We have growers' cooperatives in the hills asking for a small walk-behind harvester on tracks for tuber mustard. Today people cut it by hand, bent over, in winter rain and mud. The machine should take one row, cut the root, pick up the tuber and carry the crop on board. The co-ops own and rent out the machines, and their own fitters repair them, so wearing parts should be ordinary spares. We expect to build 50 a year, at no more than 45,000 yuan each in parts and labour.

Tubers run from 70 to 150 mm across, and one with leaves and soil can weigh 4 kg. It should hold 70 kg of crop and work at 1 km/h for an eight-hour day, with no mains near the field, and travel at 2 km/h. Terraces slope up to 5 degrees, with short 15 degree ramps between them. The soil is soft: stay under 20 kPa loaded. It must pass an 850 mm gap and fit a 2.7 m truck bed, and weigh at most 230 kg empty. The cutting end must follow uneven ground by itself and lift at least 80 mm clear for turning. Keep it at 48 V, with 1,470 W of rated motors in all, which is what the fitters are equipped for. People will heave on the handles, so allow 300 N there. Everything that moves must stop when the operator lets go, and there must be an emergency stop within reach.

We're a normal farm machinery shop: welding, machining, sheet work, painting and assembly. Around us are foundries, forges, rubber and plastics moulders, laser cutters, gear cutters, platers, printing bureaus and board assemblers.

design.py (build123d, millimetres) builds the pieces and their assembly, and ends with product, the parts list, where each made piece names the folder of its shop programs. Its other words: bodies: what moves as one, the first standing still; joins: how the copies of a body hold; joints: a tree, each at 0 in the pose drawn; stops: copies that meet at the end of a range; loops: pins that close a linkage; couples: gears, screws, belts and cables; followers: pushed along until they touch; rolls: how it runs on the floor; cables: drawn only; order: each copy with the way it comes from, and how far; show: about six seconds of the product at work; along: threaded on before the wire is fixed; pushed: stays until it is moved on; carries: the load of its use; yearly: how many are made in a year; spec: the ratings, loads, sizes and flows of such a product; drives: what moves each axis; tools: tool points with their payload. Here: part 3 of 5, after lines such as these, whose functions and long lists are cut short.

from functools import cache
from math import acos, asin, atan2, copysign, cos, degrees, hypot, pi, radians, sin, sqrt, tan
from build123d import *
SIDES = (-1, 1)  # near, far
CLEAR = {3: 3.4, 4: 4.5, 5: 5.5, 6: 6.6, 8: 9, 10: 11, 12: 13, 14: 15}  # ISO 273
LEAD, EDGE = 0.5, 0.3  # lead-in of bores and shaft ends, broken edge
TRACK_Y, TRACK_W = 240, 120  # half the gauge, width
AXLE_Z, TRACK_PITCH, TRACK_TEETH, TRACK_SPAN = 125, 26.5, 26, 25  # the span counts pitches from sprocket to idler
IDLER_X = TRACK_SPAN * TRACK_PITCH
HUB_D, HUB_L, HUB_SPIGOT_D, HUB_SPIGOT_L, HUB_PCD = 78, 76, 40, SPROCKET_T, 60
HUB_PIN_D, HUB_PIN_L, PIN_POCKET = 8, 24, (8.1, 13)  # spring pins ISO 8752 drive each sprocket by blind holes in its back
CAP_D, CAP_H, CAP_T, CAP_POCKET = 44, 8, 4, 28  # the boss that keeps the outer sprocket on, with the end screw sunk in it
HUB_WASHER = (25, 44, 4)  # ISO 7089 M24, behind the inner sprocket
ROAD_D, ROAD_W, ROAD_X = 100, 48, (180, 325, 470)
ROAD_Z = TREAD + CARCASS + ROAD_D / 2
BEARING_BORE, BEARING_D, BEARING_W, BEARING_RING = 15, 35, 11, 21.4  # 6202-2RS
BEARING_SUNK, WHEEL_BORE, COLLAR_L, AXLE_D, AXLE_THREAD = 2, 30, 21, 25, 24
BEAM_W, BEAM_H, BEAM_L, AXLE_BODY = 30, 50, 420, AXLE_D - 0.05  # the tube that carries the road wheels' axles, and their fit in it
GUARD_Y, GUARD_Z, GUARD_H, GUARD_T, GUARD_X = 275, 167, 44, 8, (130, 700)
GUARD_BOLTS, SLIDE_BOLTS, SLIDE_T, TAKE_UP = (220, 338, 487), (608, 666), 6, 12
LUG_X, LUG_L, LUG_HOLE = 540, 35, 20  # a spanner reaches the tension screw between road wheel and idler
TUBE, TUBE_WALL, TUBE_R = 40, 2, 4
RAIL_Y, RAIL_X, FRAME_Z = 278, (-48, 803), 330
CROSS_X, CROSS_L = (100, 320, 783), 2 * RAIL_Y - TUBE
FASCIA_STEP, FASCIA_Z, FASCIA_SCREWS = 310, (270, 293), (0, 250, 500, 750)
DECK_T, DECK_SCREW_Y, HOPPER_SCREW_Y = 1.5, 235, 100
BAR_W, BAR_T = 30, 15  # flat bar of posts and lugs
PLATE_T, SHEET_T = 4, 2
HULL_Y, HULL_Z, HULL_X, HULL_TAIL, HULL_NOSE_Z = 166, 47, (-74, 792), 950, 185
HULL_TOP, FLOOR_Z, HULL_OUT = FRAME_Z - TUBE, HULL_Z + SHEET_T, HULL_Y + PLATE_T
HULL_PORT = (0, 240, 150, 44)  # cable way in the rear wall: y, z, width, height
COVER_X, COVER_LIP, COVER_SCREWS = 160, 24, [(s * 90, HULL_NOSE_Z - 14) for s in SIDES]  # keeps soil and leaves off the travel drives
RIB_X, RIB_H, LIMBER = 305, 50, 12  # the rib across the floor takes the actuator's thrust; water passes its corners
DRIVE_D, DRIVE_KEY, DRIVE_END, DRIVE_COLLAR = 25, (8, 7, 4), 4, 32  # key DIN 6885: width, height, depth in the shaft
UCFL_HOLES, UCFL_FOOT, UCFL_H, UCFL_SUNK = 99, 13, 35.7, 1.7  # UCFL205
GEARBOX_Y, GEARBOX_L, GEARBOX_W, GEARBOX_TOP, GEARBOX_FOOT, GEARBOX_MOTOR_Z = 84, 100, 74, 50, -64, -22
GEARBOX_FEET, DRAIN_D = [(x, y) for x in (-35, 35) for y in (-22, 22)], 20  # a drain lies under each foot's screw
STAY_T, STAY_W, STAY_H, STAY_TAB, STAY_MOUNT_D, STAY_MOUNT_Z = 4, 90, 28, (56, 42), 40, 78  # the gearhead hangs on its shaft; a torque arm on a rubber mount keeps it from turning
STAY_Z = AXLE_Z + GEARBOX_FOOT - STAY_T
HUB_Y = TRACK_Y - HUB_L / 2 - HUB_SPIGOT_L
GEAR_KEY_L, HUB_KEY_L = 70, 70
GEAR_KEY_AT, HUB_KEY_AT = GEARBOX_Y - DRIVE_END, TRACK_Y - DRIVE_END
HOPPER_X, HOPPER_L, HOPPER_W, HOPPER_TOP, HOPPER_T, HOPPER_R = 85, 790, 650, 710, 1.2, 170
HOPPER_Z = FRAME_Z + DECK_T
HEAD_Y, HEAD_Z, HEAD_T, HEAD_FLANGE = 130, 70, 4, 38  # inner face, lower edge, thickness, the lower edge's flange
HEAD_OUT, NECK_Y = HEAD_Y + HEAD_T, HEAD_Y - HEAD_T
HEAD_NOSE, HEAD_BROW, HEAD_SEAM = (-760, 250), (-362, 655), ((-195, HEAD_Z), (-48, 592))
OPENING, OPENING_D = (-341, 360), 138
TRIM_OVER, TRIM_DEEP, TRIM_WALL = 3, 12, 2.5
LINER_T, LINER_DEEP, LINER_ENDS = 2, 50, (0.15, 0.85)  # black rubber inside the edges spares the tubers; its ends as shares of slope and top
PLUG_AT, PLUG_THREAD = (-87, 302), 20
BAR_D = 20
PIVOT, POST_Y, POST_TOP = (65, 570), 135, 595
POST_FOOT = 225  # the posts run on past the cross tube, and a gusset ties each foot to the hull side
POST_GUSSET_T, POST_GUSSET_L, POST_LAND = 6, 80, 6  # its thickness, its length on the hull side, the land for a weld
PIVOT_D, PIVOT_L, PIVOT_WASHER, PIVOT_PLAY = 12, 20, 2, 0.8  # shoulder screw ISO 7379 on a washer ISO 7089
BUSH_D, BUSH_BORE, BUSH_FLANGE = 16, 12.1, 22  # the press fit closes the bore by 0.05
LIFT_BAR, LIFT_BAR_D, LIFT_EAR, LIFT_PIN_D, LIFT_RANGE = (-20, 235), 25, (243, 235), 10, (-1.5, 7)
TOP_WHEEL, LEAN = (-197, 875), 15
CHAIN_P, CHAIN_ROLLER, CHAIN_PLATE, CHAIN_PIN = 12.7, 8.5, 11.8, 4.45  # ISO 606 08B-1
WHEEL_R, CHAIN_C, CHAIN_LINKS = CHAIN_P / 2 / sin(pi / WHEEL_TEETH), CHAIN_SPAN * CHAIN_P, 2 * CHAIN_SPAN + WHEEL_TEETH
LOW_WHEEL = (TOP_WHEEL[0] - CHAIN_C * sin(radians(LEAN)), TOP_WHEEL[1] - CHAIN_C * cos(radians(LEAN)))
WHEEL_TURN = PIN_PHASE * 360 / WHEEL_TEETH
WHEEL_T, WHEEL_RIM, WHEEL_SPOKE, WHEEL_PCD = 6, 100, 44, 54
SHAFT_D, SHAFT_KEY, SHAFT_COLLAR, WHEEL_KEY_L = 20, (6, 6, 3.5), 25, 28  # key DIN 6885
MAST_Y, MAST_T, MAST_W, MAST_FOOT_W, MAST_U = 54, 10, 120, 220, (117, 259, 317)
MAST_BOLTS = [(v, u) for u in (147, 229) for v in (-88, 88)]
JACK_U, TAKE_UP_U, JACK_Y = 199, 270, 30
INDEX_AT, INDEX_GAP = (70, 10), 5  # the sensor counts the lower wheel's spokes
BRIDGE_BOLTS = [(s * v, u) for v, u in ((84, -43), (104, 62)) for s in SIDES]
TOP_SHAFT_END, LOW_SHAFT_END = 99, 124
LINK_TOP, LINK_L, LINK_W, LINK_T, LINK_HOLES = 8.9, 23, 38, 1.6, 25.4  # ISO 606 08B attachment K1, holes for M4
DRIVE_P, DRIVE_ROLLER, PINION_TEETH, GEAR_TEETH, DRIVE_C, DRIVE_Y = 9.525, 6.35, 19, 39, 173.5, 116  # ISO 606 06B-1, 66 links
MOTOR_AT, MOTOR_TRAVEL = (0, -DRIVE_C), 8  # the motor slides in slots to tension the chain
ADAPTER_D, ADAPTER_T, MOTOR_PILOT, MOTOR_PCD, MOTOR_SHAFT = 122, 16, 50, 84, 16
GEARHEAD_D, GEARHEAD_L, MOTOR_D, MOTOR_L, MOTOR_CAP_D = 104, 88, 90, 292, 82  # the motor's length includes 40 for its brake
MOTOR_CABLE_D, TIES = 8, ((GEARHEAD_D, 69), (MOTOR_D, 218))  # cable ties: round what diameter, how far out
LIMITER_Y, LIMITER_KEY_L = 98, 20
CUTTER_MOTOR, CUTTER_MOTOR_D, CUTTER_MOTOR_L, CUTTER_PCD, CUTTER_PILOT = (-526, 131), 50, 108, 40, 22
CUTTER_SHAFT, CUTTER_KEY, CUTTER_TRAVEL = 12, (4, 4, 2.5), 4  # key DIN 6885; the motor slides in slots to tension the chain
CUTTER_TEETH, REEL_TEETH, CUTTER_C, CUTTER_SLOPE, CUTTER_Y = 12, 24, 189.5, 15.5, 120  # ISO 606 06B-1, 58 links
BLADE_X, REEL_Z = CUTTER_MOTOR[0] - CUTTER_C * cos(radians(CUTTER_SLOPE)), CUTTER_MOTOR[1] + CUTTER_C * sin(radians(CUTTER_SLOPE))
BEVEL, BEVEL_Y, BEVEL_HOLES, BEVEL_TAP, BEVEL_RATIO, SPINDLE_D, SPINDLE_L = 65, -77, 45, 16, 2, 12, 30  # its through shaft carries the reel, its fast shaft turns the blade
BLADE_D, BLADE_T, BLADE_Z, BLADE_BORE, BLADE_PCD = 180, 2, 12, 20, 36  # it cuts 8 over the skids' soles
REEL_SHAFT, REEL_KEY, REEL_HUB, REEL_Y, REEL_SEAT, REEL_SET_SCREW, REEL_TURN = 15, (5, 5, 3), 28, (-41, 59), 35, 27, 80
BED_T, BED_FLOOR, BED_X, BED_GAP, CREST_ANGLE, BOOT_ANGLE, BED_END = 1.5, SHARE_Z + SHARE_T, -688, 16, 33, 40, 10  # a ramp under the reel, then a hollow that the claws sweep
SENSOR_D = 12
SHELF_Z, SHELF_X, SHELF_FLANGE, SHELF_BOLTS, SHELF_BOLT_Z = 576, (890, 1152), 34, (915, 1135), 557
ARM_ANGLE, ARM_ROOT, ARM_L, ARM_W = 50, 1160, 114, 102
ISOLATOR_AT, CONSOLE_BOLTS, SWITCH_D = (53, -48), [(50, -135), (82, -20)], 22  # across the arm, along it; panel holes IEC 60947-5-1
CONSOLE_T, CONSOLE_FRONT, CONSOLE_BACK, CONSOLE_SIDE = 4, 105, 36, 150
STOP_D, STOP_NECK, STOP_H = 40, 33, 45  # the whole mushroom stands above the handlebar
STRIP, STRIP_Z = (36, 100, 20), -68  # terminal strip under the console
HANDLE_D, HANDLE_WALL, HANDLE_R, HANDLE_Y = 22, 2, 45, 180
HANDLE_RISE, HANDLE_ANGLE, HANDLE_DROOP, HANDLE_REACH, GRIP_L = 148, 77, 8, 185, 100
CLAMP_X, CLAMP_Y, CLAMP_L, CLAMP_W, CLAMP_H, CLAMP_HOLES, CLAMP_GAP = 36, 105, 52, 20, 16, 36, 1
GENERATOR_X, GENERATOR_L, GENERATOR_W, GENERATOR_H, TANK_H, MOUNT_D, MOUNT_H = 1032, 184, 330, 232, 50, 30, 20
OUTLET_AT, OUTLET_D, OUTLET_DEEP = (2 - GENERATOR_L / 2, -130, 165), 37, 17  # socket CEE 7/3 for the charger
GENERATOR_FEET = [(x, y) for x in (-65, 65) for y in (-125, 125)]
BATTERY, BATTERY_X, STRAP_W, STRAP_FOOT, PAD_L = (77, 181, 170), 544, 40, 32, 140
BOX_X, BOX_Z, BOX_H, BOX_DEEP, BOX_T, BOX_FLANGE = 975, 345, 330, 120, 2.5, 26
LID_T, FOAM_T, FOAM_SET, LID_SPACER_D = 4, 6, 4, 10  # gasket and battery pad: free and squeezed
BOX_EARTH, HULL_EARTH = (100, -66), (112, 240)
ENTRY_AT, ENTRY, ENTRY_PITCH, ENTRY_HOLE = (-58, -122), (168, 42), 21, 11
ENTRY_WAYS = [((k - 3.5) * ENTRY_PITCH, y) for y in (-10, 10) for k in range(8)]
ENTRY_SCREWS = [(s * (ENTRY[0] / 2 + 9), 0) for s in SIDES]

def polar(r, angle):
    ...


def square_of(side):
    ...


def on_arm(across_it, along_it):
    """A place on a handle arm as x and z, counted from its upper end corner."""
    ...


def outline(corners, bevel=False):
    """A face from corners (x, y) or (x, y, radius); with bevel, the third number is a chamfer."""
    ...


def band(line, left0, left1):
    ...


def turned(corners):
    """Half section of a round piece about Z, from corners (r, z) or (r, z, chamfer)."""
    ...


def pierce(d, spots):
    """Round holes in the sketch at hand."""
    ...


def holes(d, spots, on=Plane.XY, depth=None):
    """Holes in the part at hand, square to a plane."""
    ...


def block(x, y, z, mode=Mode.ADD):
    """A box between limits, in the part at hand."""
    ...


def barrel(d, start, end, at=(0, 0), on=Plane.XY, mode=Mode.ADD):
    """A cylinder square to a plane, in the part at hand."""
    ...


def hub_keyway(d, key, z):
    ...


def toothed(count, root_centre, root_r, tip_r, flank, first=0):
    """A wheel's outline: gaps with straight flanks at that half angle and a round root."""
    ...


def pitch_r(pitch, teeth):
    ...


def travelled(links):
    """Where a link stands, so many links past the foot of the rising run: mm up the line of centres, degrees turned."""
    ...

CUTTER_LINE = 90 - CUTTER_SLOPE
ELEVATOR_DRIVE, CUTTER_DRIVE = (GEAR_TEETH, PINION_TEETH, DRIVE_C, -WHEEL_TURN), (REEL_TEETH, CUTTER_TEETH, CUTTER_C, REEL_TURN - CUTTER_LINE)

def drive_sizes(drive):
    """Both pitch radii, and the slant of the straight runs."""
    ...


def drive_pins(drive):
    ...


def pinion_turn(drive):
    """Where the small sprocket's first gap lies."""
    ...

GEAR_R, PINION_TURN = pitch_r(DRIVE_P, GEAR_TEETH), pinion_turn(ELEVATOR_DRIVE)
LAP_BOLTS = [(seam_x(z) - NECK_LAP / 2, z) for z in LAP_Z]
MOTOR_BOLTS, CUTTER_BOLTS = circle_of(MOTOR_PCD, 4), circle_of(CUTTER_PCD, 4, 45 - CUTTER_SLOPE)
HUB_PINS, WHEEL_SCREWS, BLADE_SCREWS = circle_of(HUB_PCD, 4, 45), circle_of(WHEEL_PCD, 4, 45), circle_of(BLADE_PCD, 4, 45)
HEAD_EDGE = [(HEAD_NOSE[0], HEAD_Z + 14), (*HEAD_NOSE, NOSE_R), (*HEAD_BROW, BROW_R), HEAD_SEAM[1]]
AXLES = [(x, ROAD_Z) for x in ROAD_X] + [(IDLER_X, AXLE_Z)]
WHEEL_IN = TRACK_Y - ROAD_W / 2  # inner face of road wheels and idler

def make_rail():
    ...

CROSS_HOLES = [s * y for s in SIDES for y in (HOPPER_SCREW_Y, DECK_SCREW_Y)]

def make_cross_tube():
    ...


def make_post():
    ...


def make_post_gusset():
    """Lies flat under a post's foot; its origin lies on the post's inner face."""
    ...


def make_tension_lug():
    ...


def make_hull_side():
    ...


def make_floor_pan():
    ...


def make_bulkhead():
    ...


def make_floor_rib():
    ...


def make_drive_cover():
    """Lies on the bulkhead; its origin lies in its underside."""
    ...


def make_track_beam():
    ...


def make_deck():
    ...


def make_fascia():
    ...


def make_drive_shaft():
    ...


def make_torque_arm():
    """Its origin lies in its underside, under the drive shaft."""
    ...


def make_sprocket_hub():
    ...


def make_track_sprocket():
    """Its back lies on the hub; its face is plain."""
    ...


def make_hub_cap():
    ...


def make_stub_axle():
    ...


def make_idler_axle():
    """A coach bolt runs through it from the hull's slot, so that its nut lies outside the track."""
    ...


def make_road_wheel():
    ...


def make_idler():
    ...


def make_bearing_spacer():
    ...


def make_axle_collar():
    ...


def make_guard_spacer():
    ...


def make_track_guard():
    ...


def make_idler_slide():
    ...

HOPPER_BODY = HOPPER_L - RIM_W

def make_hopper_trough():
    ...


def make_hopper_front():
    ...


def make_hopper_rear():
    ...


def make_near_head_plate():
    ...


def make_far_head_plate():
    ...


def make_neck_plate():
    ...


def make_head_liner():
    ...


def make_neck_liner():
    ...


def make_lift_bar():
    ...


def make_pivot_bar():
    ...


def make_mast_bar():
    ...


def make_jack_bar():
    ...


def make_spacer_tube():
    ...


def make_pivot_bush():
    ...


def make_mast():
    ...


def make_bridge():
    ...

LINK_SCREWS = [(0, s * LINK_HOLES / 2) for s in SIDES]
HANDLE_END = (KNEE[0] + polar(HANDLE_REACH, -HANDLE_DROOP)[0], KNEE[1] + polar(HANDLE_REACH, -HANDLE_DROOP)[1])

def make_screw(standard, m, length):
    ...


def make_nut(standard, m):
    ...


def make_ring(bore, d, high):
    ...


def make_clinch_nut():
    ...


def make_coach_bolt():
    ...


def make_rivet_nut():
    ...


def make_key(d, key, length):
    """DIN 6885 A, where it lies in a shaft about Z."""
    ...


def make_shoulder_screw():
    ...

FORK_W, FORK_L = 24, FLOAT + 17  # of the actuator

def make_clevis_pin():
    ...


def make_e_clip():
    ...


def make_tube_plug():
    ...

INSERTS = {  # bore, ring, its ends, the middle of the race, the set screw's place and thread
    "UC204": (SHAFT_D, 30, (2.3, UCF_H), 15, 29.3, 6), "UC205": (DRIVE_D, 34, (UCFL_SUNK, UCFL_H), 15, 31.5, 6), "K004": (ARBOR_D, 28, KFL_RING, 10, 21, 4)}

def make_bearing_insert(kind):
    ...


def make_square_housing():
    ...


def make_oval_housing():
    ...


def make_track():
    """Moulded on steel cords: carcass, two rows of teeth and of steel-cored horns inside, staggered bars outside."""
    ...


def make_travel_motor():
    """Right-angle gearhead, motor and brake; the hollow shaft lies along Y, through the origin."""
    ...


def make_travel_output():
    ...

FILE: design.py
@cache
def make_attachment_link():
    """The outer link with two bent lugs; X is the way it travels."""
    plate, lug = 5.8, LINK_TOP - LINK_T
    half = [(4.5, -8), (plate + LINK_T, -8), (plate + LINK_T, lug), (LINK_W / 2, lug), (LINK_W / 2, LINK_TOP)]
    inside = [(plate, lug), (plate, -6.8), (4.5, -6.8)]
    mirrored = lambda corners: [(-y, z) for y, z in corners[::-1]]
    with BuildPart() as p:
        extrude(Plane.YZ * outline(half + mirrored(half) + mirrored(inside) + inside), LINK_L / 2, both=True)
        holes(CLEAR[4], LINK_SCREWS)
        for s in SIDES:
            for ends in ((-8.5, -4), (4, 8.5)):  # the ends of its two pins
                barrel(CHAIN_PIN, *ends, (s * CHAIN_P / 2, 0), Plane.XZ)
    return p.part


@cache
def make_drive_chain(drive):
    centres, (gear_r, pinion_r, slant) = drive[2], drive_sizes(drive)

    def loop(grow):
        sides = [polar(r + grow, angle) for angle in (180 + slant, -slant) for r in (gear_r, pinion_r)]
        low = lambda point: (point[0], point[1] - centres)
        a, b, c, d = sides[0], low(sides[1]), low(sides[3]), sides[2]
        return Wire([Edge.make_line(a, b), Edge.make_three_point_arc(b, (0, -centres - pinion_r - grow), c), Edge.make_line(c, d), Edge.make_three_point_arc(d, (0, gear_r + grow), a)])

    with BuildPart() as p:
        for z in (-5.5, 3):
            extrude(Pos(0, 0, z) * Face(loop(4.1), [loop(-4.1)]), 2.5, dir=(0, 0, 1))
        with Locations(*drive_pins(drive)):
            Cylinder(DRIVE_ROLLER / 2, 6)
    return p.part


MOTOR_KEY = (5, 5, 3)
CHAIN_SPROCKETS = {  # teeth, bore, key, the hub's diameter and end, the set screw's thread and place
    "Pinion": (PINION_TEETH, MOTOR_SHAFT, MOTOR_KEY, 40, -22, 5, -14),
    "Cutter pinion": (CUTTER_TEETH, CUTTER_SHAFT, CUTTER_KEY, 26, -16, 4, -11),
    "Reel sprocket": (REEL_TEETH, REEL_SHAFT, REEL_KEY, 31, -10, 4, -6.5),
}


@cache
def make_chain_sprocket(name):
    teeth, bore, key, hub, end, m, screw = CHAIN_SPROCKETS[name]
    r = pitch_r(DRIVE_P, teeth)
    with BuildPart() as p:
        extrude(toothed(teeth, r, DRIVE_ROLLER / 2 + 0.3, r + 1.5, 26), 2.6, both=True)
        barrel(hub, end, -2.6)
        Hole(bore / 2)
        hub_keyway(bore, key, (end, 3))
        holes(m, [(0, screw)], Plane.XZ.offset(-hub / 2), hub / 2)
    return p.part


LIMITER_HUB, LIMITER_SCREW = 36, LIMITER_Y + 4.5


@cache
def make_torque_limiter():
    with BuildPart() as p:
        extrude(Pos(0, 0, DRIVE_Y) * toothed(GEAR_TEETH, GEAR_R, DRIVE_ROLLER / 2 + 0.2, GEAR_R + 2, 20), 2.6, both=True)
        barrel(LIMITER_HUB, LIMITER_Y, LOW_SHAFT_END)
        barrel(64, DRIVE_Y - 8, DRIVE_Y + 6)
        Hole(SHAFT_D / 2)
        hub_keyway(SHAFT_D, SHAFT_KEY, (LIMITER_Y, LOW_SHAFT_END))
        holes(6, [(0, LIMITER_SCREW)], Plane.XZ.offset(-LIMITER_HUB / 2), LIMITER_HUB / 2)
    return p.part


@cache
def make_elevator_motor():
    """From the gearhead's face outward."""
    head, body, cap, end = GEARHEAD_D / 2, MOTOR_D / 2, MOTOR_CAP_D / 2, MOTOR_L
    with BuildPart() as p:
        revolve(turned([(MOTOR_SHAFT / 2 + 0.1, -5), (MOTOR_PILOT / 2 - 0.02, -5, LEAD), (MOTOR_PILOT / 2 - 0.02, 0), (head, 0, 1), (head, GEARHEAD_L - 12), (head - 1.5, GEARHEAD_L - 12),
                        (head - 1.5, GEARHEAD_L - 10), (head, GEARHEAD_L - 10), (head, GEARHEAD_L, 2), (body, GEARHEAD_L), (body, end - 26, 1), (cap, end - 26), (cap, end, 4), (9, end), (9, end + 4, 1),
                        (0, end + 4), (0, 40), (MOTOR_SHAFT / 2 + 0.1, 40)]), Axis.Z)
        holes(6, MOTOR_BOLTS, depth=16)
        barrel(16, cap - 2, cap + 12, (0, end - 14), Plane.YZ)  # cable outlet
    return p.part


@cache
def make_cable_tie(d):
    """Round the motor and its cable, which lies toward +X."""
    with BuildPart() as p:
        with BuildSketch():
            for grow, mode in ((1.3, Mode.ADD), (0, Mode.SUBTRACT)):
                r, small, apart = d / 2 + grow, MOTOR_CABLE_D / 2 + grow, (d + MOTOR_CABLE_D) / 2
                angle = degrees(acos((r - small) / apart))
                (x0, y0), (x1, y1) = polar(r, angle), polar(small, angle)
                with BuildLine():
                    ThreePointArc((x0, y0), (-r, 0), (x0, -y0))
                    Line((x0, -y0), (apart + x1, -y1))
                    ThreePointArc((apart + x1, -y1), (apart + small, 0), (apart + x1, y1))
                    Line((apart + x1, y1), (x0, y0))
                make_face(mode=mode)
        extrude(amount=4.8)
    return p.part


@cache
def make_elevator_motor_shaft():
    end, r = DRIVE_Y - 22 - HEAD_OUT - ADAPTER_T, MOTOR_SHAFT / 2
    with BuildPart() as p:
        revolve(turned([(0, end), (r, end, LEAD), (r, 39.8), (0, 39.8)]), Axis.Z)
        block((0, r + MOTOR_KEY[1] - MOTOR_KEY[2]), (-MOTOR_KEY[0] / 2, MOTOR_KEY[0] / 2), (end + 2, end + 24))
    return p.part


@cache
def make_cutter_motor():
    r, bore, end = CUTTER_MOTOR_D / 2, CUTTER_SHAFT / 2 + 0.1, CUTTER_MOTOR_L
    with BuildPart() as p:
        revolve(turned([(bore, -3), (CUTTER_PILOT / 2, -3, LEAD), (CUTTER_PILOT / 2, 0), (r, 0, LEAD), (r, 44, 1), (r - 2, 44), (r - 2, end - 14), (0, end - 14), (0, 25), (bore, 25)]), Axis.Z)
        holes(4, CUTTER_BOLTS, depth=10)
    return p.part


@cache
def make_cutter_motor_cap():
    r = CUTTER_MOTOR_D / 2 - 2
    with BuildPart() as p:
        revolve(turned([(0, CUTTER_MOTOR_L - 14), (r, CUTTER_MOTOR_L - 14), (r, CUTTER_MOTOR_L, 3), (0, CUTTER_MOTOR_L)]), Axis.Z)
    return p.part


def shaft_key(d, key, z):
    """A bought shaft's key on +X, in the part at hand."""
    block((0, d / 2 + key[1] - key[2]), (-key[0] / 2, key[0] / 2), z)


@cache
def make_cutter_motor_shaft():
    """From the middle of its sprocket's teeth."""
    r, start, end = CUTTER_SHAFT / 2, CHAIN_SPROCKETS["Cutter pinion"][4], HEAD_OUT - CUTTER_Y + 24.8
    with BuildPart() as p:
        revolve(turned([(0, start), (r, start, LEAD), (r, end, LEAD), (0, end)]), Axis.Z)
        shaft_key(CUTTER_SHAFT, CUTTER_KEY, (start + 1, 2))
    return p.part


@cache
def make_bevel_gearbox():
    with BuildPart() as p:
        Box(BEVEL, BEVEL, BEVEL)
        chamfer(p.edges(), 1.5)
        barrel(SPINDLE_D + 0.2, -BEVEL / 2, 0, mode=Mode.SUBTRACT)
        holes(REEL_SHAFT + 0.2, [(0, 0)], Plane.XZ)
        holes(6, square_of(BEVEL_HOLES), Plane.XY.offset(BEVEL / 2), BEVEL_TAP)
    return p.part


@cache
def make_bevel_input():
    """The through shaft: a key for the sprocket at its near end, a flat for the reel at the other."""
    r, near, far = REEL_SHAFT / 2, CUTTER_Y + BEVEL_Y + 3, BEVEL_Y - REEL_Y[0] - REEL_SEAT
    with BuildPart() as p:
        revolve(turned([(0, far), (r, far, LEAD), (r, near, LEAD), (0, near)]), Axis.Z)
        shaft_key(REEL_SHAFT, REEL_KEY, (BEVEL / 2 + 1, near - 1))
        block((r - 1, r), (-r, r), (far, far + 16), Mode.SUBTRACT)
    return p.part


@cache
def make_bevel_output():
    """With a flat on +X for the arbor's set screws."""
    r, top, end = SPINDLE_D / 2, -REEL_SHAFT / 2 - 0.3, -BEVEL / 2 - SPINDLE_L
    with BuildPart() as p:
        revolve(turned([(0, end), (r, end, LEAD), (r, top, LEAD), (0, top)]), Axis.Z)
        block((r - 1, r), (-r, r), (end, -BEVEL / 2 - 5), Mode.SUBTRACT)
    return p.part


@cache
def make_blade():
    """It cuts clockwise from above: its rim draws the neck in along the knife."""
    teeth, r = 40, BLADE_D / 2
    with BuildPart() as p:
        with BuildSketch():
            add(outline([c for k in range(teeth) for c in (polar(r - 7, -k * 360 / teeth), polar(r, -(k + 0.95) * 360 / teeth))]))
            pierce(BLADE_BORE, [(0, 0)])
            pierce(CLEAR[5], BLADE_SCREWS)
        extrude(amount=BLADE_T)
    return p.part


LIFT_L = LIFT_EAR[0] - LIFT_BAR[0]


@cache
def make_actuator():
    """From the pin of its fork forward."""
    gears = -FORK_L - 41
    with BuildPart() as p:
        block((gears, -FORK_L), (-21, 61), (-21, 21))
        fillet(p.edges().filter_by(Axis.X), 14)
        barrel(36, gears - 127, gears, on=Plane.YZ)
        barrel(38, gears - 92, gears, (40, 0), Plane.YZ)
        extrude(Plane.XZ * outline([(-FORK_L, -11), (11, -11, 10), (11, 11, 10), (-FORK_L, 11)]), FORK_W / 2, both=True)
        block((-FORK_L, 12), (-PLATE_T / 2 - 0.3, PLATE_T / 2 + 0.3), (-12, 12), Mode.SUBTRACT)
        holes(LIFT_PIN_D, [(0, 0)], Plane.XZ)
        barrel(22.2, gears - 127, gears - 4, on=Plane.YZ, mode=Mode.SUBTRACT)
    return p.part


@cache
def make_actuator_rod():
    with BuildPart() as p:
        barrel(22, 14, LIFT_L - FORK_L - 55, on=Plane.YZ)
        barrel(LIFT_BAR_D + 14, -12, 12, on=Plane.XZ)
        holes(LIFT_BAR_D + 0.1, [(0, 0)], Plane.XZ)
    return p.part


def edge_trim(line):
    """U-section rubber on a plate's edge; the plate lies right of the line."""
    with BuildPart() as p:
        extrude(band(line, TRIM_OVER, -TRIM_DEEP), HEAD_T / 2 + TRIM_WALL, both=True)
        extrude(band(line, 0, -TRIM_DEEP - 1), HEAD_T / 2, both=True, mode=Mode.SUBTRACT)
    return p.part


@cache
def make_head_trim():
    end = Vector(*HEAD_EDGE[-1]) - (Vector(*HEAD_EDGE[-1]) - Vector(*HEAD_BROW)).normalized() * 1.5
    return edge_trim(HEAD_EDGE[:-1] + [(end.X, end.Y)])


@cache
def make_neck_trim():
    x, z = HEAD_SEAM[1]
    return edge_trim([(x + 4, z), (PIVOT[0] - BUSH_FLANGE / 2 - 2, z)])


@cache
def make_opening_trim():
    r, t, w = OPENING_D / 2, HEAD_T / 2, HEAD_T / 2 + TRIM_WALL
    with BuildPart() as p:
        revolve(turned([(r - TRIM_OVER, -w, 1), (r + TRIM_DEEP, -w, 1), (r + TRIM_DEEP, -t), (r, -t), (r, t), (r + TRIM_DEEP, t), (r + TRIM_DEEP, w, 1), (r - TRIM_OVER, w, 1)]), Axis.Z)
    return p.part

@cache
def make_port_trim():
    _, _, w, h = HULL_PORT
    with BuildPart() as p:
        with BuildSketch():
            SlotOverall(w + 10, h + 10)
            SlotOverall(w - 4, h - 4, mode=Mode.SUBTRACT)
        extrude(amount=SHEET_T / 2 + 1.5, both=True)
        with BuildSketch():
            SlotOverall(w + 12, h + 12)
            SlotOverall(w, h, mode=Mode.SUBTRACT)
        extrude(amount=SHEET_T / 2, both=True, mode=Mode.SUBTRACT)
    return p.part


@cache
def make_grommet():
    with BuildPart() as p:
        revolve(turned([(5.5, -CONSOLE_T - 2), (9.5, -CONSOLE_T - 2, 1), (9.5, -CONSOLE_T), (8, -CONSOLE_T), (8, 0), (11, 0), (11, 2, 1), (5.5, 2)]), Axis.Z)
    return p.part


# Bought: supply and controls

SENSOR_L, PLUG_IN, PLUG_OUT, PLUG_DOWN = 70, 17, 18, 52


@cache
def make_sensor():
    with BuildPart() as p:
        revolve(turned([(0, 0), (SENSOR_D / 2, 0, LEAD), (SENSOR_D / 2, SENSOR_L - 8), (4, SENSOR_L - 8), (4, SENSOR_L), (0, SENSOR_L)]), Axis.Z)
    return p.part


@cache
def make_head_plug():
    """Panel socket with its angled plug, which points down."""
    with BuildPart() as p:
        barrel(PLUG_THREAD, -PLUG_IN, 0)
        barrel(27, 0, PLUG_OUT + 14)
        barrel(25, 0, 28, (0, PLUG_OUT), Plane.XZ)
        barrel(20, 28, 34, (0, PLUG_OUT), Plane.XZ)
        barrel(23, 34, PLUG_DOWN, (0, PLUG_OUT), Plane.XZ)
    return p.part


TERMINAL_Y, TERMINAL_H, TERMINAL_TAP, POST_FUSE = 70, 6, 10, (22, 20, 2)


@cache
def make_battery():
    with BuildPart() as p:
        with BuildSketch():
            RectangleRounded(BATTERY[0], BATTERY[1], 4)
        extrude(amount=BATTERY[2])
        for s in SIDES:
            barrel(14, BATTERY[2], BATTERY[2] + TERMINAL_H, (0, s * TERMINAL_Y))
        holes(5, [(0, s * TERMINAL_Y) for s in SIDES], Plane.XY.offset(BATTERY[2] + TERMINAL_H), TERMINAL_TAP)
    return p.part


@cache
def make_post_fuse():
    """Its foot is screwed to the battery's post; the cable leaves its far end."""
    side, high, foot = POST_FUSE
    with BuildPart() as p:
        with BuildSketch():
            with Locations((side / 4, 0)):
                SlotCenterToCenter(side / 2, 14)
            Circle(CLEAR[5] / 2, mode=Mode.SUBTRACT)
        extrude(amount=foot)
        with BuildSketch():
            with Locations((side, 0)):
                RectangleRounded(side, side, 3)
        extrude(amount=high)
    return p.part


@cache
def make_generator():
    """Engine, alternator and outlet panel on their base; the panel faces the near side."""
    x, y, top = GENERATOR_L / 2, GENERATOR_W / 2, GENERATOR_H
    with BuildPart() as p:
        with BuildSketch():
            RectangleRounded(GENERATOR_L - 8, GENERATOR_W - 10, 16)
        extrude(amount=18)
        extrude(Plane.XZ.offset(y) * outline([(-x + 2, 108, 10), (x - 4, 108, 10), (x - 4, top), (-x + 2, top)]), -70)  # outlet panel
        extrude(Plane.XZ.offset(y - 4) * outline([(-28, 18), (x - 8, 18), (x - 8, 108), (-28, 108)]), -70)  # alternator's end cover
        barrel(150, -70, y - 60, (8, 93), Plane.XZ)  # alternator and crankcase
        barrel(168, -y + 28, -70, (0, 102), Plane.XZ)  # fan cowl
        barrel(120, -y + 4, -y + 28, (0, 102), Plane.XZ)  # recoil starter
        block((-x + 6, x - 8), (-y + 70, y - 12), (top - 62, top))  # cylinder shroud
        extrude(Plane.YZ.offset(-x - 4) * outline([(10, 95, 14), (125, 95, 14), (125, 200, 14), (10, 200, 14)]), 40)  # air filter
        barrel(64, -80, 70, (x - 34, 130), Plane.XZ)  # silencer
        barrel(14, x - 10, x + 22, (60, 130), Plane.YZ)  # tail pipe, which turns away from the operator
        barrel(12, -y + 10, -60, (x + 14, 130), Plane.XZ)
        for k in range(5):
            block((-14, x - 22), (-y + 3, -y + 8), (32 + 14 * k, 38 + 14 * k), Mode.SUBTRACT)  # cooling slots
        barrel(46, y - 4, y, (-42, 168), Plane.XZ, Mode.SUBTRACT)  # socket
        barrel(OUTLET_D, OUTLET_AT[0], OUTLET_AT[0] + OUTLET_DEEP, OUTLET_AT[1:], Plane.YZ, Mode.SUBTRACT)
        holes(8, GENERATOR_FEET, depth=17)
    return p.part


@cache
def make_generator_tank():
    with BuildPart() as p:
        with BuildSketch(Plane.XY.offset(GENERATOR_H)):
            RectangleRounded(GENERATOR_L - 8, GENERATOR_W - 8, 24)
        extrude(amount=TANK_H, taper=8)
        fillet(p.edges().group_by(Axis.Z)[-1], 12)
        with BuildSketch(Plane.XY.offset(GENERATOR_H)):
            RectangleRounded(GENERATOR_L, GENERATOR_W, 26)
        extrude(amount=4)
        barrel(48, GENERATOR_H + TANK_H, GENERATOR_H + TANK_H + 8, (30, 112))  # filler
    return p.part


@cache
def make_generator_handle():
    foot, top = GENERATOR_H + TANK_H, GENERATOR_H + TANK_H + 54
    with BuildPart() as p:
        extrude(Plane.YZ * band([(-72, foot), (-72, top, 20), (72, top, 20), (72, foot)], 0, -14), 11, both=True)
    return p.part


@cache
def make_generator_switch():
    with BuildPart() as p:
        with BuildSketch(Plane.XZ.offset(GENERATOR_W / 2)):
            with Locations((22, 186)):
                RectangleRounded(36, 24, 4)
        extrude(amount=6)
    return p.part


@cache
def make_mains_plug():
    """Angled, with its cord downward."""
    with BuildPart() as p:
        barrel(OUTLET_D, -20, OUTLET_DEEP, on=Plane.YZ)
        barrel(14, -40, 0, (-11, 0))
    return p.part


@cache
def make_rubber_mount(d):
    with BuildPart() as p:
        revolve(turned([(0, -15), (4, -15), (4, 0), (d / 2, 0), (d / 2, MOUNT_H), (4, MOUNT_H), (4, MOUNT_H + 14), (0, MOUNT_H + 14)]), Axis.Z)
    return p.part


@cache
def make_module(width, height, depth):
    """A cased electrical unit on a base with two screw holes; its terminals face the lid."""
    with BuildPart() as p:
        with BuildSketch():
            RectangleRounded(width, height, 3)
            pierce(CLEAR[4], [(0, s * (height / 2 - 6)) for s in SIDES])
        extrude(amount=2)
        with BuildSketch():
            RectangleRounded(width, height - 26, 3)
        extrude(amount=depth - 8)
        for s in SIDES:
            block((5 - width / 2, width / 2 - 5), sorted((s * (height / 2 - 26), s * (height / 2 - 15))), (depth - 8, depth))
    return p.part


@cache
def make_entry_plate():
    with BuildPart() as p:
        with BuildSketch():
            RectangleRounded(ENTRY[0] + 32, ENTRY[1] + 14, 6)
            pierce(ENTRY_HOLE, ENTRY_WAYS)
            pierce(CLEAR[4], ENTRY_SCREWS)
        extrude(amount=6)
    return p.part


SWITCH_NECK = 16


@cache
def make_switch(kind):
    with BuildPart() as p:
        barrel(SWITCH_D, -SWITCH_NECK, 0)
        if kind == "stop":
            revolve(turned([(0, 0), (14, 0), (14, STOP_NECK), (STOP_D / 2, STOP_NECK, 1), (STOP_D / 2, STOP_H, 5), (0, STOP_H)]), Axis.Z)
        else:
            d, high = (44, 8) if kind == "isolator" else (29, 10)
            revolve(turned([(0, 0), (d / 2, 0), (d / 2, high, 2), (0, high)]), Axis.Z)
            block((3 - d / 2, d / 2 - 3), (-4, 4), (high, high + 13))
    return p.part


@cache
def make_contact_block():
    with BuildPart() as p:
        with BuildSketch():
            RectangleRounded(32, 32, 6)
        extrude(amount=44)
        Hole(SWITCH_D / 2, SWITCH_NECK + 1)
    return p.part


@cache
def make_grip():
    """From the end of the tube, which lies toward +Z."""
    r = HANDLE_D / 2
    with BuildPart() as p:
        revolve(turned([(0, -4), (16, -4, 3), (16, GRIP_L - 22), (22, GRIP_L - 22, 2), (22, GRIP_L, 2), (r, GRIP_L), (r, 0), (0, 0)]), Axis.Z)
    return p.part


@cache
def make_run_lever():
    with BuildPart() as p:
        barrel(34, 0, 16)
        extrude(Plane.XZ * outline([(12, 0), (12, 16), (44, 16, 8), (52, -100, 3), (45, -100, 3), (34, 0, 4)]), 7, both=True)
        Hole(HANDLE_D / 2)
    return p.part


# Places


def across(x, y, z, side):
    """A piece's Z along the machine's y, toward that side."""
    return Pos(x, y, z) * Rot(-90 * side, 0, 0)


def upright(side, inner, t):
    """A plate sketched in side view, with its inner face so far from the middle."""
    return across(0, side * (inner + t / 2) + t / 2, 0, -1)


def on_chain(links):
    run, turn = travelled(links)
    return ELEVATOR * Pos(0, 0, run) * Rot(0, turn - 90, 0) * Pos(0, 0, WHEEL_R)


def on_elevator(v, u, y, side):
    return ELEVATOR * across(v, y, u, side)


FLIP = Rot(180, 0, 0)
ELEVATOR = Pos(LOW_WHEEL[0], 0, LOW_WHEEL[1]) * Rot(0, LEAN, 0)
SHAFTS = [on_elevator(0, 0, 0, -1), on_elevator(0, CHAIN_C, 0, 1)]  # lower, top; Z points from the wheel to its bearings
WHEELS = [shaft * Rot(0, 0, s * WHEEL_TURN) for shaft, s in zip(SHAFTS, SIDES)]
UCF_SEATS = [Pos(0, 0, MAST_Y) * FLIP, Pos(0, 0, MAST_Y + MAST_T)]
UCFL_SEATS = [across(0, s * y, AXLE_Z, a * s) * Rot(0, 0, 90 + 90 * a * s) for s in SIDES for y, a in ((HULL_Y, -1), (PLATE_T / 2, 1))]  # their set screws point up
INSERT_SCREW = {kind: Pos(0, bore / 2 + m, at) * Rot(-90, 0, 0) for kind, (bore, *_, at, m) in INSERTS.items()}
MOTOR = on_elevator(*MOTOR_AT, -HEAD_OUT - ADAPTER_T, -1)
PINION = on_elevator(*MOTOR_AT, -DRIVE_Y, -1) * Rot(0, 0, PINION_TURN)
CUTTER = across(CUTTER_MOTOR[0], -HEAD_OUT, CUTTER_MOTOR[1], -1)
CUTTER_CHAIN = across(BLADE_X, -CUTTER_Y, REEL_Z, -1) * Rot(0, 0, CUTTER_LINE)
CUTTER_PINION = CUTTER_CHAIN * Pos(0, -CUTTER_C) * Rot(0, 0, pinion_turn(CUTTER_DRIVE))
REEL = across(BLADE_X, BEVEL_Y, REEL_Z, -1) * Rot(0, 0, REEL_TURN)
REEL_SPROCKET, REEL_HUB_PLACE = REEL * Pos(0, 0, CUTTER_Y + BEVEL_Y), REEL * Pos(0, 0, BEVEL_Y - REEL_Y[0]) * FLIP
PADDLES = [REEL_HUB_PLACE * Rot(0, 0, -90 * k) * Pos(0, -REEL_HUB / 2) * Rot(90, 0, 0) for k in range(4)]
SPINDLE, ARBOR, ARBOR_BEARING = (Pos(BLADE_X, BEVEL_Y, z) for z in (REEL_Z, BLADE_Z + BLADE_T, BED_FLOOR))
STAY_MOUNTS = [Pos(RIB_X - MOUNT_H, s * GEARBOX_Y, STAY_MOUNT_Z) * Rot(0, 90, 0) for s in SIDES]
WHEEL_PLACES = [across(x, s * WHEEL_IN, z, s) for s in SIDES for x, z in AXLES]
SPROCKETS = [across(0, s * TRACK_Y + a * HUB_L / 2, AXLE_Z, a) for s in SIDES for a in SIDES]
CONSOLE = Pos(on_arm(0, 0)[0], 0, on_arm(0, 0)[1]) * Rot(0, 90 - ARM_ANGLE, 0)
HANDLE_UP = CLAMP_H + CLAMP_GAP / 2
HANDLE = Pos(on_arm(CLAMP_X, HANDLE_UP)[0], 0, on_arm(CLAMP_X, HANDLE_UP)[1])
GRIPS = [HANDLE * Pos(HANDLE_END[0], s * HANDLE_Y, HANDLE_END[1]) * Rot(0, HANDLE_DROOP - 90, 0) for s in SIDES]
ISOLATOR = CONSOLE * across(ISOLATOR_AT[0], -HULL_OUT - PLATE_T, ISOLATOR_AT[1], -1)
STRIP_PLACE = CONSOLE * Pos(CONSOLE_T, 0, STRIP_Z) * Rot(0, 90, 0)
GENERATOR = Pos(GENERATOR_X, 0, SHELF_Z + MOUNT_H)
BOX = Plane((BOX_X, 0, BOX_Z), x_dir=(0, 1, 0), z_dir=(1, 0, 0)).location
LID_AT = BOX_DEEP + FOAM_SET
EARTHS = [(BOX * Pos(*BOX_EARTH, BOX_T) * FLIP, BOX_T), (Pos(HULL_X[1] - SHEET_T, *HULL_EARTH) * Rot(0, 90, 0), SHEET_T)]  # the inner face of the wall, its thickness
BATTERY_PLACES = [Pos(BATTERY_X + (k - 1.5) * BATTERY[0], 0, FLOOR_Z + SHEET_T) for k in range(4)]
PLUS_POST = BATTERY_PLACES[-1] * Pos(0, -TERMINAL_Y, BATTERY[2] + TERMINAL_H)
SENSOR = on_elevator(*INDEX_AT, -WHEEL_T / 2 - INDEX_GAP, -1)

FASTENERS = {  # standard, thread, length
    "Fascia screw": ("ISO7380", 5, 16), "Deck screw": ("ISO7380", 5, 16), "Hopper screw": ("ISO7380", 5, 16),
    "Outer bearing bolt": ("ISO4017", 14, 35), "Inner bearing bolt": ("ISO4017", 14, 50), "Drive bearing nut": ("ISO10511", 14),
    "Drive set screw": ("ISO4026", 6, 6), "Gearhead screw": ("ISO7380", 8, 16), "Arm nut": ("ISO10511", 8), "Cover screw": ("ISO7380", 6, 12),
    "Drive end screw": ("ISO4017", 10, 25),
    "Axle nut": ("ISO10511", 12), "Axle screw": ("ISO7380", 8, 40), "Idler nut": ("ISO10511", 8), "Tension screw": ("ISO4017", 10, 140), "Tension nut": ("ISO4032", 10),
    "Hull screw": ("ISO7380", 8, 20), "Guard screw": ("ISO4017", 8, 20), "Slide screw": ("ISO4017", 8, 16),
    "Lap screw": ("ISO7380", 6, 16), "Lap nut": ("ISO10511", 6), "Bar screw": ("ISO7380", 8, 20), "Mast bolt": ("ISO4017", 8, 100), "Mast screw": ("ISO4017", 8, 25),
    "Jack screw": ("ISO4017", 8, 100), "Jack nut": ("ISO4032", 8), "Bridge screw": ("ISO7380", 8, 80), "Wheel bearing bolt": ("ISO4017", 10, 45), "Wheel bearing nut": ("ISO10511", 10),
    "Wheel set screw": ("ISO4026", 6, 6), "Wheel screw": ("ISO7380", 6, 16), "Wheel end screw": ("ISO4017", 8, 20),
    "Claw screw": ("ISO7380", 4, 14), "Claw nut": ("ISO10511", 4), "Motor screw": ("ISO7380", 6, 35), "Pinion set screw": ("ISO4026", 5, 12), "Limiter set screw": ("ISO4026", 6, 8),
    "Cutter motor screw": ("ISO7380", 4, 10), "Cutter set screw": ("ISO4026", 4, 8), "Bevel screw": ("ISO7380", 6, 30), "Arbor set screw": ("ISO4026", 5, 5), "Blade screw": ("ISO7380", 5, 8),
    "Arbor bearing screw": ("ISO7380", 8, 25), "Arbor bearing nut": ("ISO10511", 8), "Insert set screw": ("ISO4026", 4, 4), "Reel set screw": ("ISO4026", 6, 6), "Paddle screw": ("ISO7380", 5, 20),
    "Bracket screw": ("ISO7380", 6, 20), "Bracket nut": ("ISO10511", 6), "Bed screw": ("ISO7380", 6, 16), "Frame screw": ("ISO7380", 6, 16),
    "Knife screw": ("ISO7380", 6, 16), "Knife nut": ("ISO10511", 6), "Nose screw": ("ISO7380", 6, 16), "Nose nut": ("ISO10511", 6),
    "Rear bolt": ("ISO7380", 8, 20), "Rear nut": ("ISO10511", 8), "Shelf screw": ("ISO7380", 6, 16), "Shelf nut": ("ISO10511", 6), "Mount nut": ("ISO10511", 8),
    "Console screw": ("ISO7380", 6, 16), "Console nut": ("ISO10511", 6), "Clamp screw": ("ISO4762", 6, 45), "Clamp nut": ("ISO10511", 6),
    "Strap screw": ("ISO4017", 8, 16), "Strap nut": ("ISO10511", 8), "Box screw": ("ISO7380", 6, 12), "Lid screw": ("ISO7380", 6, 16),
    "Strip screw": ("ISO7380", 4, 12), "Strip nut": ("ISO10511", 4), "Module nut": ("ISO10511", 4), "Charger nut": ("ISO10511", 4), "Entry nut": ("ISO10511", 4), "Board screw": ("ISO7380", 3, 6),
    "Earth screw": ("ISO7380", 5, 12), "Earth nut": ("ISO10511", 5), "Post screw": ("ISO4762", 5, 10),
}


def fastener(name):
    standard, m, *length = FASTENERS[name]
    return make_screw(standard, m, *length) if length else make_nut(standard, m)


def set_screw(sprocket, name):
    """The set screw of a small sprocket, down on its shaft."""
    _, bore, *_, at = CHAIN_SPROCKETS[sprocket]
    return Pos(0, bore / 2 + FASTENERS[name][2], at) * Rot(-90, 0, 0)


if __name__ == "__main__":
    assembly = Compound(children=[
        # Frame
        Pos(0, 0, HULL_Z) * make_floor_pan(),  # Floor pan-1
        across(0, PLATE_T / 2, 0, -1) * make_bulkhead(),  # Bulkhead-1
        Pos(RIB_X, 0, FLOOR_Z) * Plane.YZ.location * make_floor_rib(),  # Floor rib-1
        *[upright(s, HULL_Y, PLATE_T) * make_hull_side() for s in SIDES],  # Hull side
        *[Pos(ROAD_X[1], s * (HULL_OUT + BEAM_W / 2), ROAD_Z) * make_track_beam() for s in SIDES],  # Track beam
        *[across(LUG_X + BAR_T / 2, s * HULL_OUT, AXLE_Z, s) * make_tension_lug() for s in SIDES],  # Tension lug
        *[Pos(x, 0, FRAME_Z - TUBE / 2) * make_cross_tube() for x in CROSS_X],  # Cross tube
        *[Pos(RAIL_X[0], s * RAIL_Y, FRAME_Z - TUBE / 2) * Rot(90 + 90 * s, 0, 0) * make_rail() for s in SIDES],  # Rail
        *[Pos(PIVOT[0], s * (POST_Y + BAR_T / 2), POST_FOOT) * Rot(0, 0, 90 - 90 * s) * make_post() for s in SIDES],  # Post
        *[Pos(PIVOT[0], s * POST_Y, POST_FOOT - POST_GUSSET_T / 2) * Rot(90 - 90 * s, 0, 0) * Pos(0, 0, -POST_GUSSET_T / 2) * make_post_gusset() for s in SIDES],  # Post gusset
        *[Pos(x, s * RAIL_Y, FRAME_Z - TUBE / 2) * Rot(0, 0, turn) * make_tube_plug() for x, turn in zip(RAIL_X, (0, 180)) for s in SIDES],  # Tube plug
        Pos(HULL_X[1] - SHEET_T / 2, *HULL_PORT[:2]) * Plane.YZ.location * make_port_trim(),  # Port trim-1
        *[across(x, s * (RAIL_Y + TUBE / 2), FRAME_Z - TUBE / 2, s) * make_rivet_nut() for s in SIDES for x in FASCIA_SCREWS],  # Rivet nut
        *[Pos(x, y, FRAME_Z) * make_rivet_nut() for x in CROSS_X for y in CROSS_HOLES],  # Rivet nut
        *[upright(s, RAIL_Y + TUBE / 2, HOPPER_T) * make_fascia() for s in SIDES],  # Fascia
        *[across(x, s * (RAIL_Y + TUBE / 2 + HOPPER_T), FRAME_Z - TUBE / 2, s) * fastener("Fascia screw") for s in SIDES for x in FASCIA_SCREWS],  # Fascia screw
        Pos(0, 0, FRAME_Z) * make_deck(),  # Deck-1
        *[Pos(x, s * DECK_SCREW_Y, HOPPER_Z) * fastener("Deck screw") for x in CROSS_X for s in SIDES],  # Deck screw
        # Hopper
        Pos(HOPPER_X, 0, HOPPER_Z) * make_hopper_trough(),  # Hopper trough-1
        Pos(HOPPER_X, 0, HOPPER_Z) * make_hopper_front(),  # Hopper front-1
        Pos(HOPPER_X + HOPPER_BODY, 0, HOPPER_Z) * make_hopper_rear(),  # Hopper rear-1
        *[Pos(x, s * HOPPER_SCREW_Y, HOPPER_Z + HOPPER_T) * fastener("Hopper screw") for x in CROSS_X for s in SIDES],  # Hopper screw
        # Travel drives
        *[seat * make_oval_housing() for seat in UCFL_SEATS],  # Drive bearing
        *[seat * make_bearing_insert("UC205") for seat in UCFL_SEATS],  # Drive bearing insert
        *[seat * INSERT_SCREW["UC205"] * fastener("Drive set screw") for seat in UCFL_SEATS],  # Drive set screw
        *[across(a * UCFL_HOLES / 2, s * HULL_OUT, AXLE_Z, s) * fastener("Outer bearing bolt") for s in SIDES for a in SIDES],  # Outer bearing bolt
        *[across(a * UCFL_HOLES / 2, -PLATE_T / 2 - UCFL_FOOT, AXLE_Z, -1) * fastener("Inner bearing bolt") for a in SIDES],  # Inner bearing bolt
        *[UCFL_SEATS[k] * Pos(a * UCFL_HOLES / 2, 0, UCFL_FOOT) * fastener("Drive bearing nut") for k in (0, 2, 3) for a in SIDES],  # Drive bearing nut
        *[Pos(0, s * GEARBOX_Y, AXLE_Z) * make_travel_motor() for s in SIDES],  # Travel motor
        *[across(0, s * GEARBOX_Y, AXLE_Z, s) * make_travel_output() for s in SIDES],  # Travel output
        *[Pos(0, s * GEARBOX_Y, STAY_Z) * make_torque_arm() for s in SIDES],  # Torque arm
        *[Pos(x, s * GEARBOX_Y + y, STAY_Z) * FLIP * fastener("Gearhead screw") for s in SIDES for x, y in GEARBOX_FEET],  # Gearhead screw
        *[place * make_rubber_mount(STAY_MOUNT_D) for place in STAY_MOUNTS],  # Arm mount
        *[place * seat * fastener("Arm nut") for place in STAY_MOUNTS for seat in (Pos(0, 0, -STAY_T) * FLIP, Pos(0, 0, MOUNT_H + PLATE_T))],  # Arm nut
        Pos(0, 0, HULL_NOSE_Z) * make_drive_cover(),  # Drive cover-1
        *[Pos(HULL_X[0] + SHEET_T, y, z) * Rot(0, 90, 0) * make_clinch_nut() for y, z in COVER_SCREWS],  # Cover nut
        *[Pos(HULL_X[0] - DECK_T, y, z) * Rot(0, -90, 0) * fastener("Cover screw") for y, z in COVER_SCREWS],  # Cover screw
        *[across(0, s * DRIVE_END, AXLE_Z, s) * make_drive_shaft() for s in SIDES],  # Drive shaft
        *[across(0, s * (DRIVE_END + GEAR_KEY_AT), AXLE_Z, s) * make_key(DRIVE_D, DRIVE_KEY, GEAR_KEY_L) for s in SIDES],  # Gearhead key
        *[across(0, s * TRACK_Y, AXLE_Z, s) * make_key(DRIVE_D, DRIVE_KEY, HUB_KEY_L) for s in SIDES],  # Hub key
        *[across(0, s * TRACK_Y, AXLE_Z, s) * make_sprocket_hub() for s in SIDES],  # Sprocket hub
        *[place * make_track_sprocket() for place in SPROCKETS],  # Track sprocket
        *[place * Pos(x, y, -HUB_PIN_L / 2) * make_ring(5, HUB_PIN_D + 0.04, HUB_PIN_L) for place in SPROCKETS for x, y in HUB_PINS],  # Sprocket pin
        *[across(0, s * HUB_Y, AXLE_Z, -s) * make_ring(*HUB_WASHER) for s in SIDES],  # Hub washer
        *[across(0, s * (2 * TRACK_Y - HUB_Y), AXLE_Z, s) * make_hub_cap() for s in SIDES],  # Hub cap
        *[across(0, s * (2 * TRACK_Y - HUB_Y + CAP_T), AXLE_Z, s) * fastener("Drive end screw") for s in SIDES],  # Drive end screw
        # Running gear
        *[across(0, s * TRACK_Y, AXLE_Z, -1) * make_track() for s in SIDES],  # Track
        *[across(x, s * HULL_OUT, ROAD_Z, s) * make_stub_axle() for s in SIDES for x in ROAD_X],  # Stub axle
        *[across(x, s * HULL_Y, ROAD_Z, -s) * make_ring(13, 24, 2.5) for s in SIDES for x in ROAD_X],  # Axle washer
        *[across(x, s * (HULL_Y - 2.5), ROAD_Z, -s) * fastener("Axle nut") for s in SIDES for x in ROAD_X],  # Axle nut
        *[across(IDLER_X, s * HULL_OUT, AXLE_Z, s) * make_idler_axle() for s in SIDES],  # Idler axle
        *[across(IDLER_X, s * HULL_Y, AXLE_Z, -s) * make_coach_bolt() for s in SIDES],  # Idler bolt
        *[across(IDLER_X, s * (GUARD_Y + GUARD_T + SLIDE_T), AXLE_Z, s) * fastener("Idler nut") for s in SIDES],  # Idler nut
        *[across(x, s * WHEEL_IN, ROAD_Z, s) * make_road_wheel() for s in SIDES for x in ROAD_X],  # Road wheel
        *[across(IDLER_X, s * WHEEL_IN, AXLE_Z, s) * make_idler() for s in SIDES],  # Idler
        *[place * Pos(0, 0, z) * make_ring(BEARING_BORE, BEARING_RING, BEARING_W) for place in WHEEL_PLACES for z in (BEARING_SUNK, ROAD_W - BEARING_SUNK - BEARING_W)],  # Inner ring
        *[place * Pos(0, 0, z) * make_ring(BEARING_RING + 0.2, BEARING_D, BEARING_W) for place in WHEEL_PLACES for z in (BEARING_SUNK, ROAD_W - BEARING_SUNK - BEARING_W)],  # Outer ring
        *[place * Pos(0, 0, BEARING_SUNK + BEARING_W) * make_bearing_spacer() for place in WHEEL_PLACES],  # Bearing spacer
        *[place * Pos(0, 0, ROAD_W - BEARING_SUNK) * make_axle_collar() for place in WHEEL_PLACES],  # Axle collar
        *[across(x, s * (WHEEL_IN + ROAD_W - BEARING_SUNK + COLLAR_L), ROAD_Z, s) * fastener("Axle screw") for s in SIDES for x in ROAD_X],  # Axle screw
        *[Pos(IDLER_X - AXLE_BODY / 2 - FASTENERS["Tension screw"][2], s * (HULL_OUT + LUG_HOLE), AXLE_Z) * Rot(0, -90, 0) * fastener("Tension screw") for s in SIDES],  # Tension screw
        *[Pos(LUG_X, s * (HULL_OUT + LUG_HOLE), AXLE_Z) * Rot(0, -90, 0) * fastener("Tension nut") for s in SIDES],  # Tension nut
        *[across(x, s * HULL_OUT, GUARD_Z, s) * make_guard_spacer() for s in SIDES for x in GUARD_BOLTS],  # Guard spacer
        *[across(x, s * HULL_Y, GUARD_Z, -s) * fastener("Hull screw") for s in SIDES for x in GUARD_BOLTS],  # Hull screw
        *[upright(s, GUARD_Y, GUARD_T) * make_track_guard() for s in SIDES],  # Track guard
        *[across(x, s * (GUARD_Y + GUARD_T), GUARD_Z, s) * fastener("Guard screw") for s in SIDES for x in GUARD_BOLTS],  # Guard screw
        *[upright(s, GUARD_Y + GUARD_T, SLIDE_T) * make_idler_slide() for s in SIDES],  # Idler slide
        *[across(x, s * (GUARD_Y + GUARD_T + SLIDE_T), GUARD_Z, s) * make_ring(8.4, 16, 1.6) for s in SIDES for x in SLIDE_BOLTS],  # Slide washer
        *[across(x, s * (GUARD_Y + GUARD_T + SLIDE_T + 1.6), GUARD_Z, s) * fastener("Slide screw") for s in SIDES for x in SLIDE_BOLTS],  # Slide screw
        # Head lift
        *[across(PIVOT[0], s * POST_Y, PIVOT[1], s) * make_pivot_bush() for s in SIDES],  # Pivot bush
        *[across(PIVOT[0], s * HEAD_Y, PIVOT[1], s) * make_ring(10.5, 20, PIVOT_WASHER) for s in SIDES],  # Pivot washer
        *[across(PIVOT[0], s * (HEAD_Y + PIVOT_WASHER), PIVOT[1], s) * make_shoulder_screw() for s in SIDES],  # Pivot screw
        Pos(LIFT_EAR[0], 0, LIFT_EAR[1]) * make_actuator(),  # Actuator-1
        Pos(LIFT_BAR[0], 0, LIFT_BAR[1]) * make_actuator_rod(),  # Actuator rod-1
        across(LIFT_EAR[0], -FORK_W / 2, LIFT_EAR[1], -1) * make_clevis_pin(),  # Clevis pin-1
        across(LIFT_EAR[0], FORK_W / 2 + 0.32, LIFT_EAR[1], 1) * Rot(0, 0, 90) * make_e_clip(),  # Clevis clip-1
        # Head
        across(0, -HEAD_Y, 0, -1) * make_near_head_plate(),  # Near head plate-1
        across(0, HEAD_Y, 0, -1) * make_far_head_plate(),  # Far head plate-1
        *[upright(s, NECK_Y, HEAD_T) * make_neck_plate() for s in SIDES],  # Neck plate
        *[across(x, s * HEAD_OUT, z, s) * fastener("Lap screw") for s in SIDES for x, z in LAP_BOLTS],  # Lap screw
        *[across(x, s * NECK_Y, z, -s) * fastener("Lap nut") for s in SIDES for x, z in LAP_BOLTS],  # Lap nut
        across(LIFT_BAR[0], -NECK_Y, LIFT_BAR[1], 1) * make_lift_bar(),  # Lift bar-1
        across(PIVOT[0], -NECK_Y, PIVOT[1], 1) * make_pivot_bar(),  # Pivot bar-1
        *[on_elevator(v, u, -HEAD_Y, 1) * make_mast_bar() for v, u in MAST_BOLTS + [(0, TAKE_UP_U)]],  # Mast bar
        on_elevator(0, JACK_U, -HEAD_Y, 1) * Rot(0, 0, 90) * make_jack_bar(),  # Jack bar-1
        *[on_elevator(v, u, -HEAD_OUT, -1) * fastener("Bar screw") for v, u in MAST_BOLTS + [(0, TAKE_UP_U), (0, JACK_U)]],  # Bar screw
        *[across(LIFT_BAR[0], s * HEAD_Y, LIFT_BAR[1], s) * fastener("Bar screw") for s in SIDES],  # Bar screw

        ELEVATOR * Pos(0, JACK_Y, TAKE_UP_U - BAR_D / 2 - FASTENERS["Jack screw"][2]) * FLIP * fastener("Jack screw"),  # Jack screw-1
        ELEVATOR * Pos(0, JACK_Y, JACK_U - BAR_D / 2) * FLIP * fastener("Jack nut"),  # Jack nut-1
        on_elevator(0, 0, MAST_Y + MAST_T, -1) * make_mast(),  # Mast-1
        *[on_elevator(0, u, MAST_Y + MAST_T, 1) * make_ring(8.4, 16, 1.6) for u in (TAKE_UP_U, JACK_U)],  # Mast washer
        *[on_elevator(0, u, MAST_Y + MAST_T + 1.6, 1) * fastener("Mast screw") for u in (TAKE_UP_U, JACK_U)],  # Mast screw
        on_elevator(0, 0, -MAST_Y, -1) * make_bridge(),  # Bridge-1
        *[on_elevator(v, u, s * HEAD_Y, -s) * make_spacer_tube() for s, bolts in zip(SIDES, (BRIDGE_BOLTS, MAST_BOLTS)) for v, u in bolts],  # Spacer tube
        *[on_elevator(v, u, -HEAD_OUT, -1) * fastener("Bridge screw") for v, u in BRIDGE_BOLTS],  # Bridge screw
        *[on_elevator(v, u, HEAD_OUT, 1) * make_ring(8.4, 16, 1.6) for v, u in MAST_BOLTS],  # Mast washer
        *[on_elevator(v, u, HEAD_OUT + 1.6, 1) * fastener("Mast bolt") for v, u in MAST_BOLTS],  # Mast bolt
        *[upright(s, HEAD_Y - LINER_T, LINER_T) * make_head_liner() for s in SIDES],  # Head liner
        *[upright(s, NECK_Y - LINER_T, LINER_T) * make_neck_liner() for s in SIDES],  # Neck liner
        *[across(0, s * (HEAD_Y + HEAD_T / 2), 0, -1) * make_head_trim() for s in SIDES],  # Head trim
        *[across(0, s * (HEAD_Y - HEAD_T / 2), 0, -1) * make_neck_trim() for s in SIDES],  # Neck trim
        *[across(OPENING[0], s * (HEAD_Y + HEAD_T / 2), OPENING[1], s) * make_opening_trim() for s in SIDES],  # Opening trim
        # Elevator
        *[shaft * seat * make_square_housing() for shaft in SHAFTS for seat in UCF_SEATS],  # Wheel bearing
        *[wheel * seat * make_bearing_insert("UC204") for wheel in WHEELS for seat in UCF_SEATS],  # Wheel bearing insert
        *[wheel * seat * INSERT_SCREW["UC204"] * fastener("Wheel set screw") for wheel in WHEELS for seat in UCF_SEATS],  # Wheel set screw
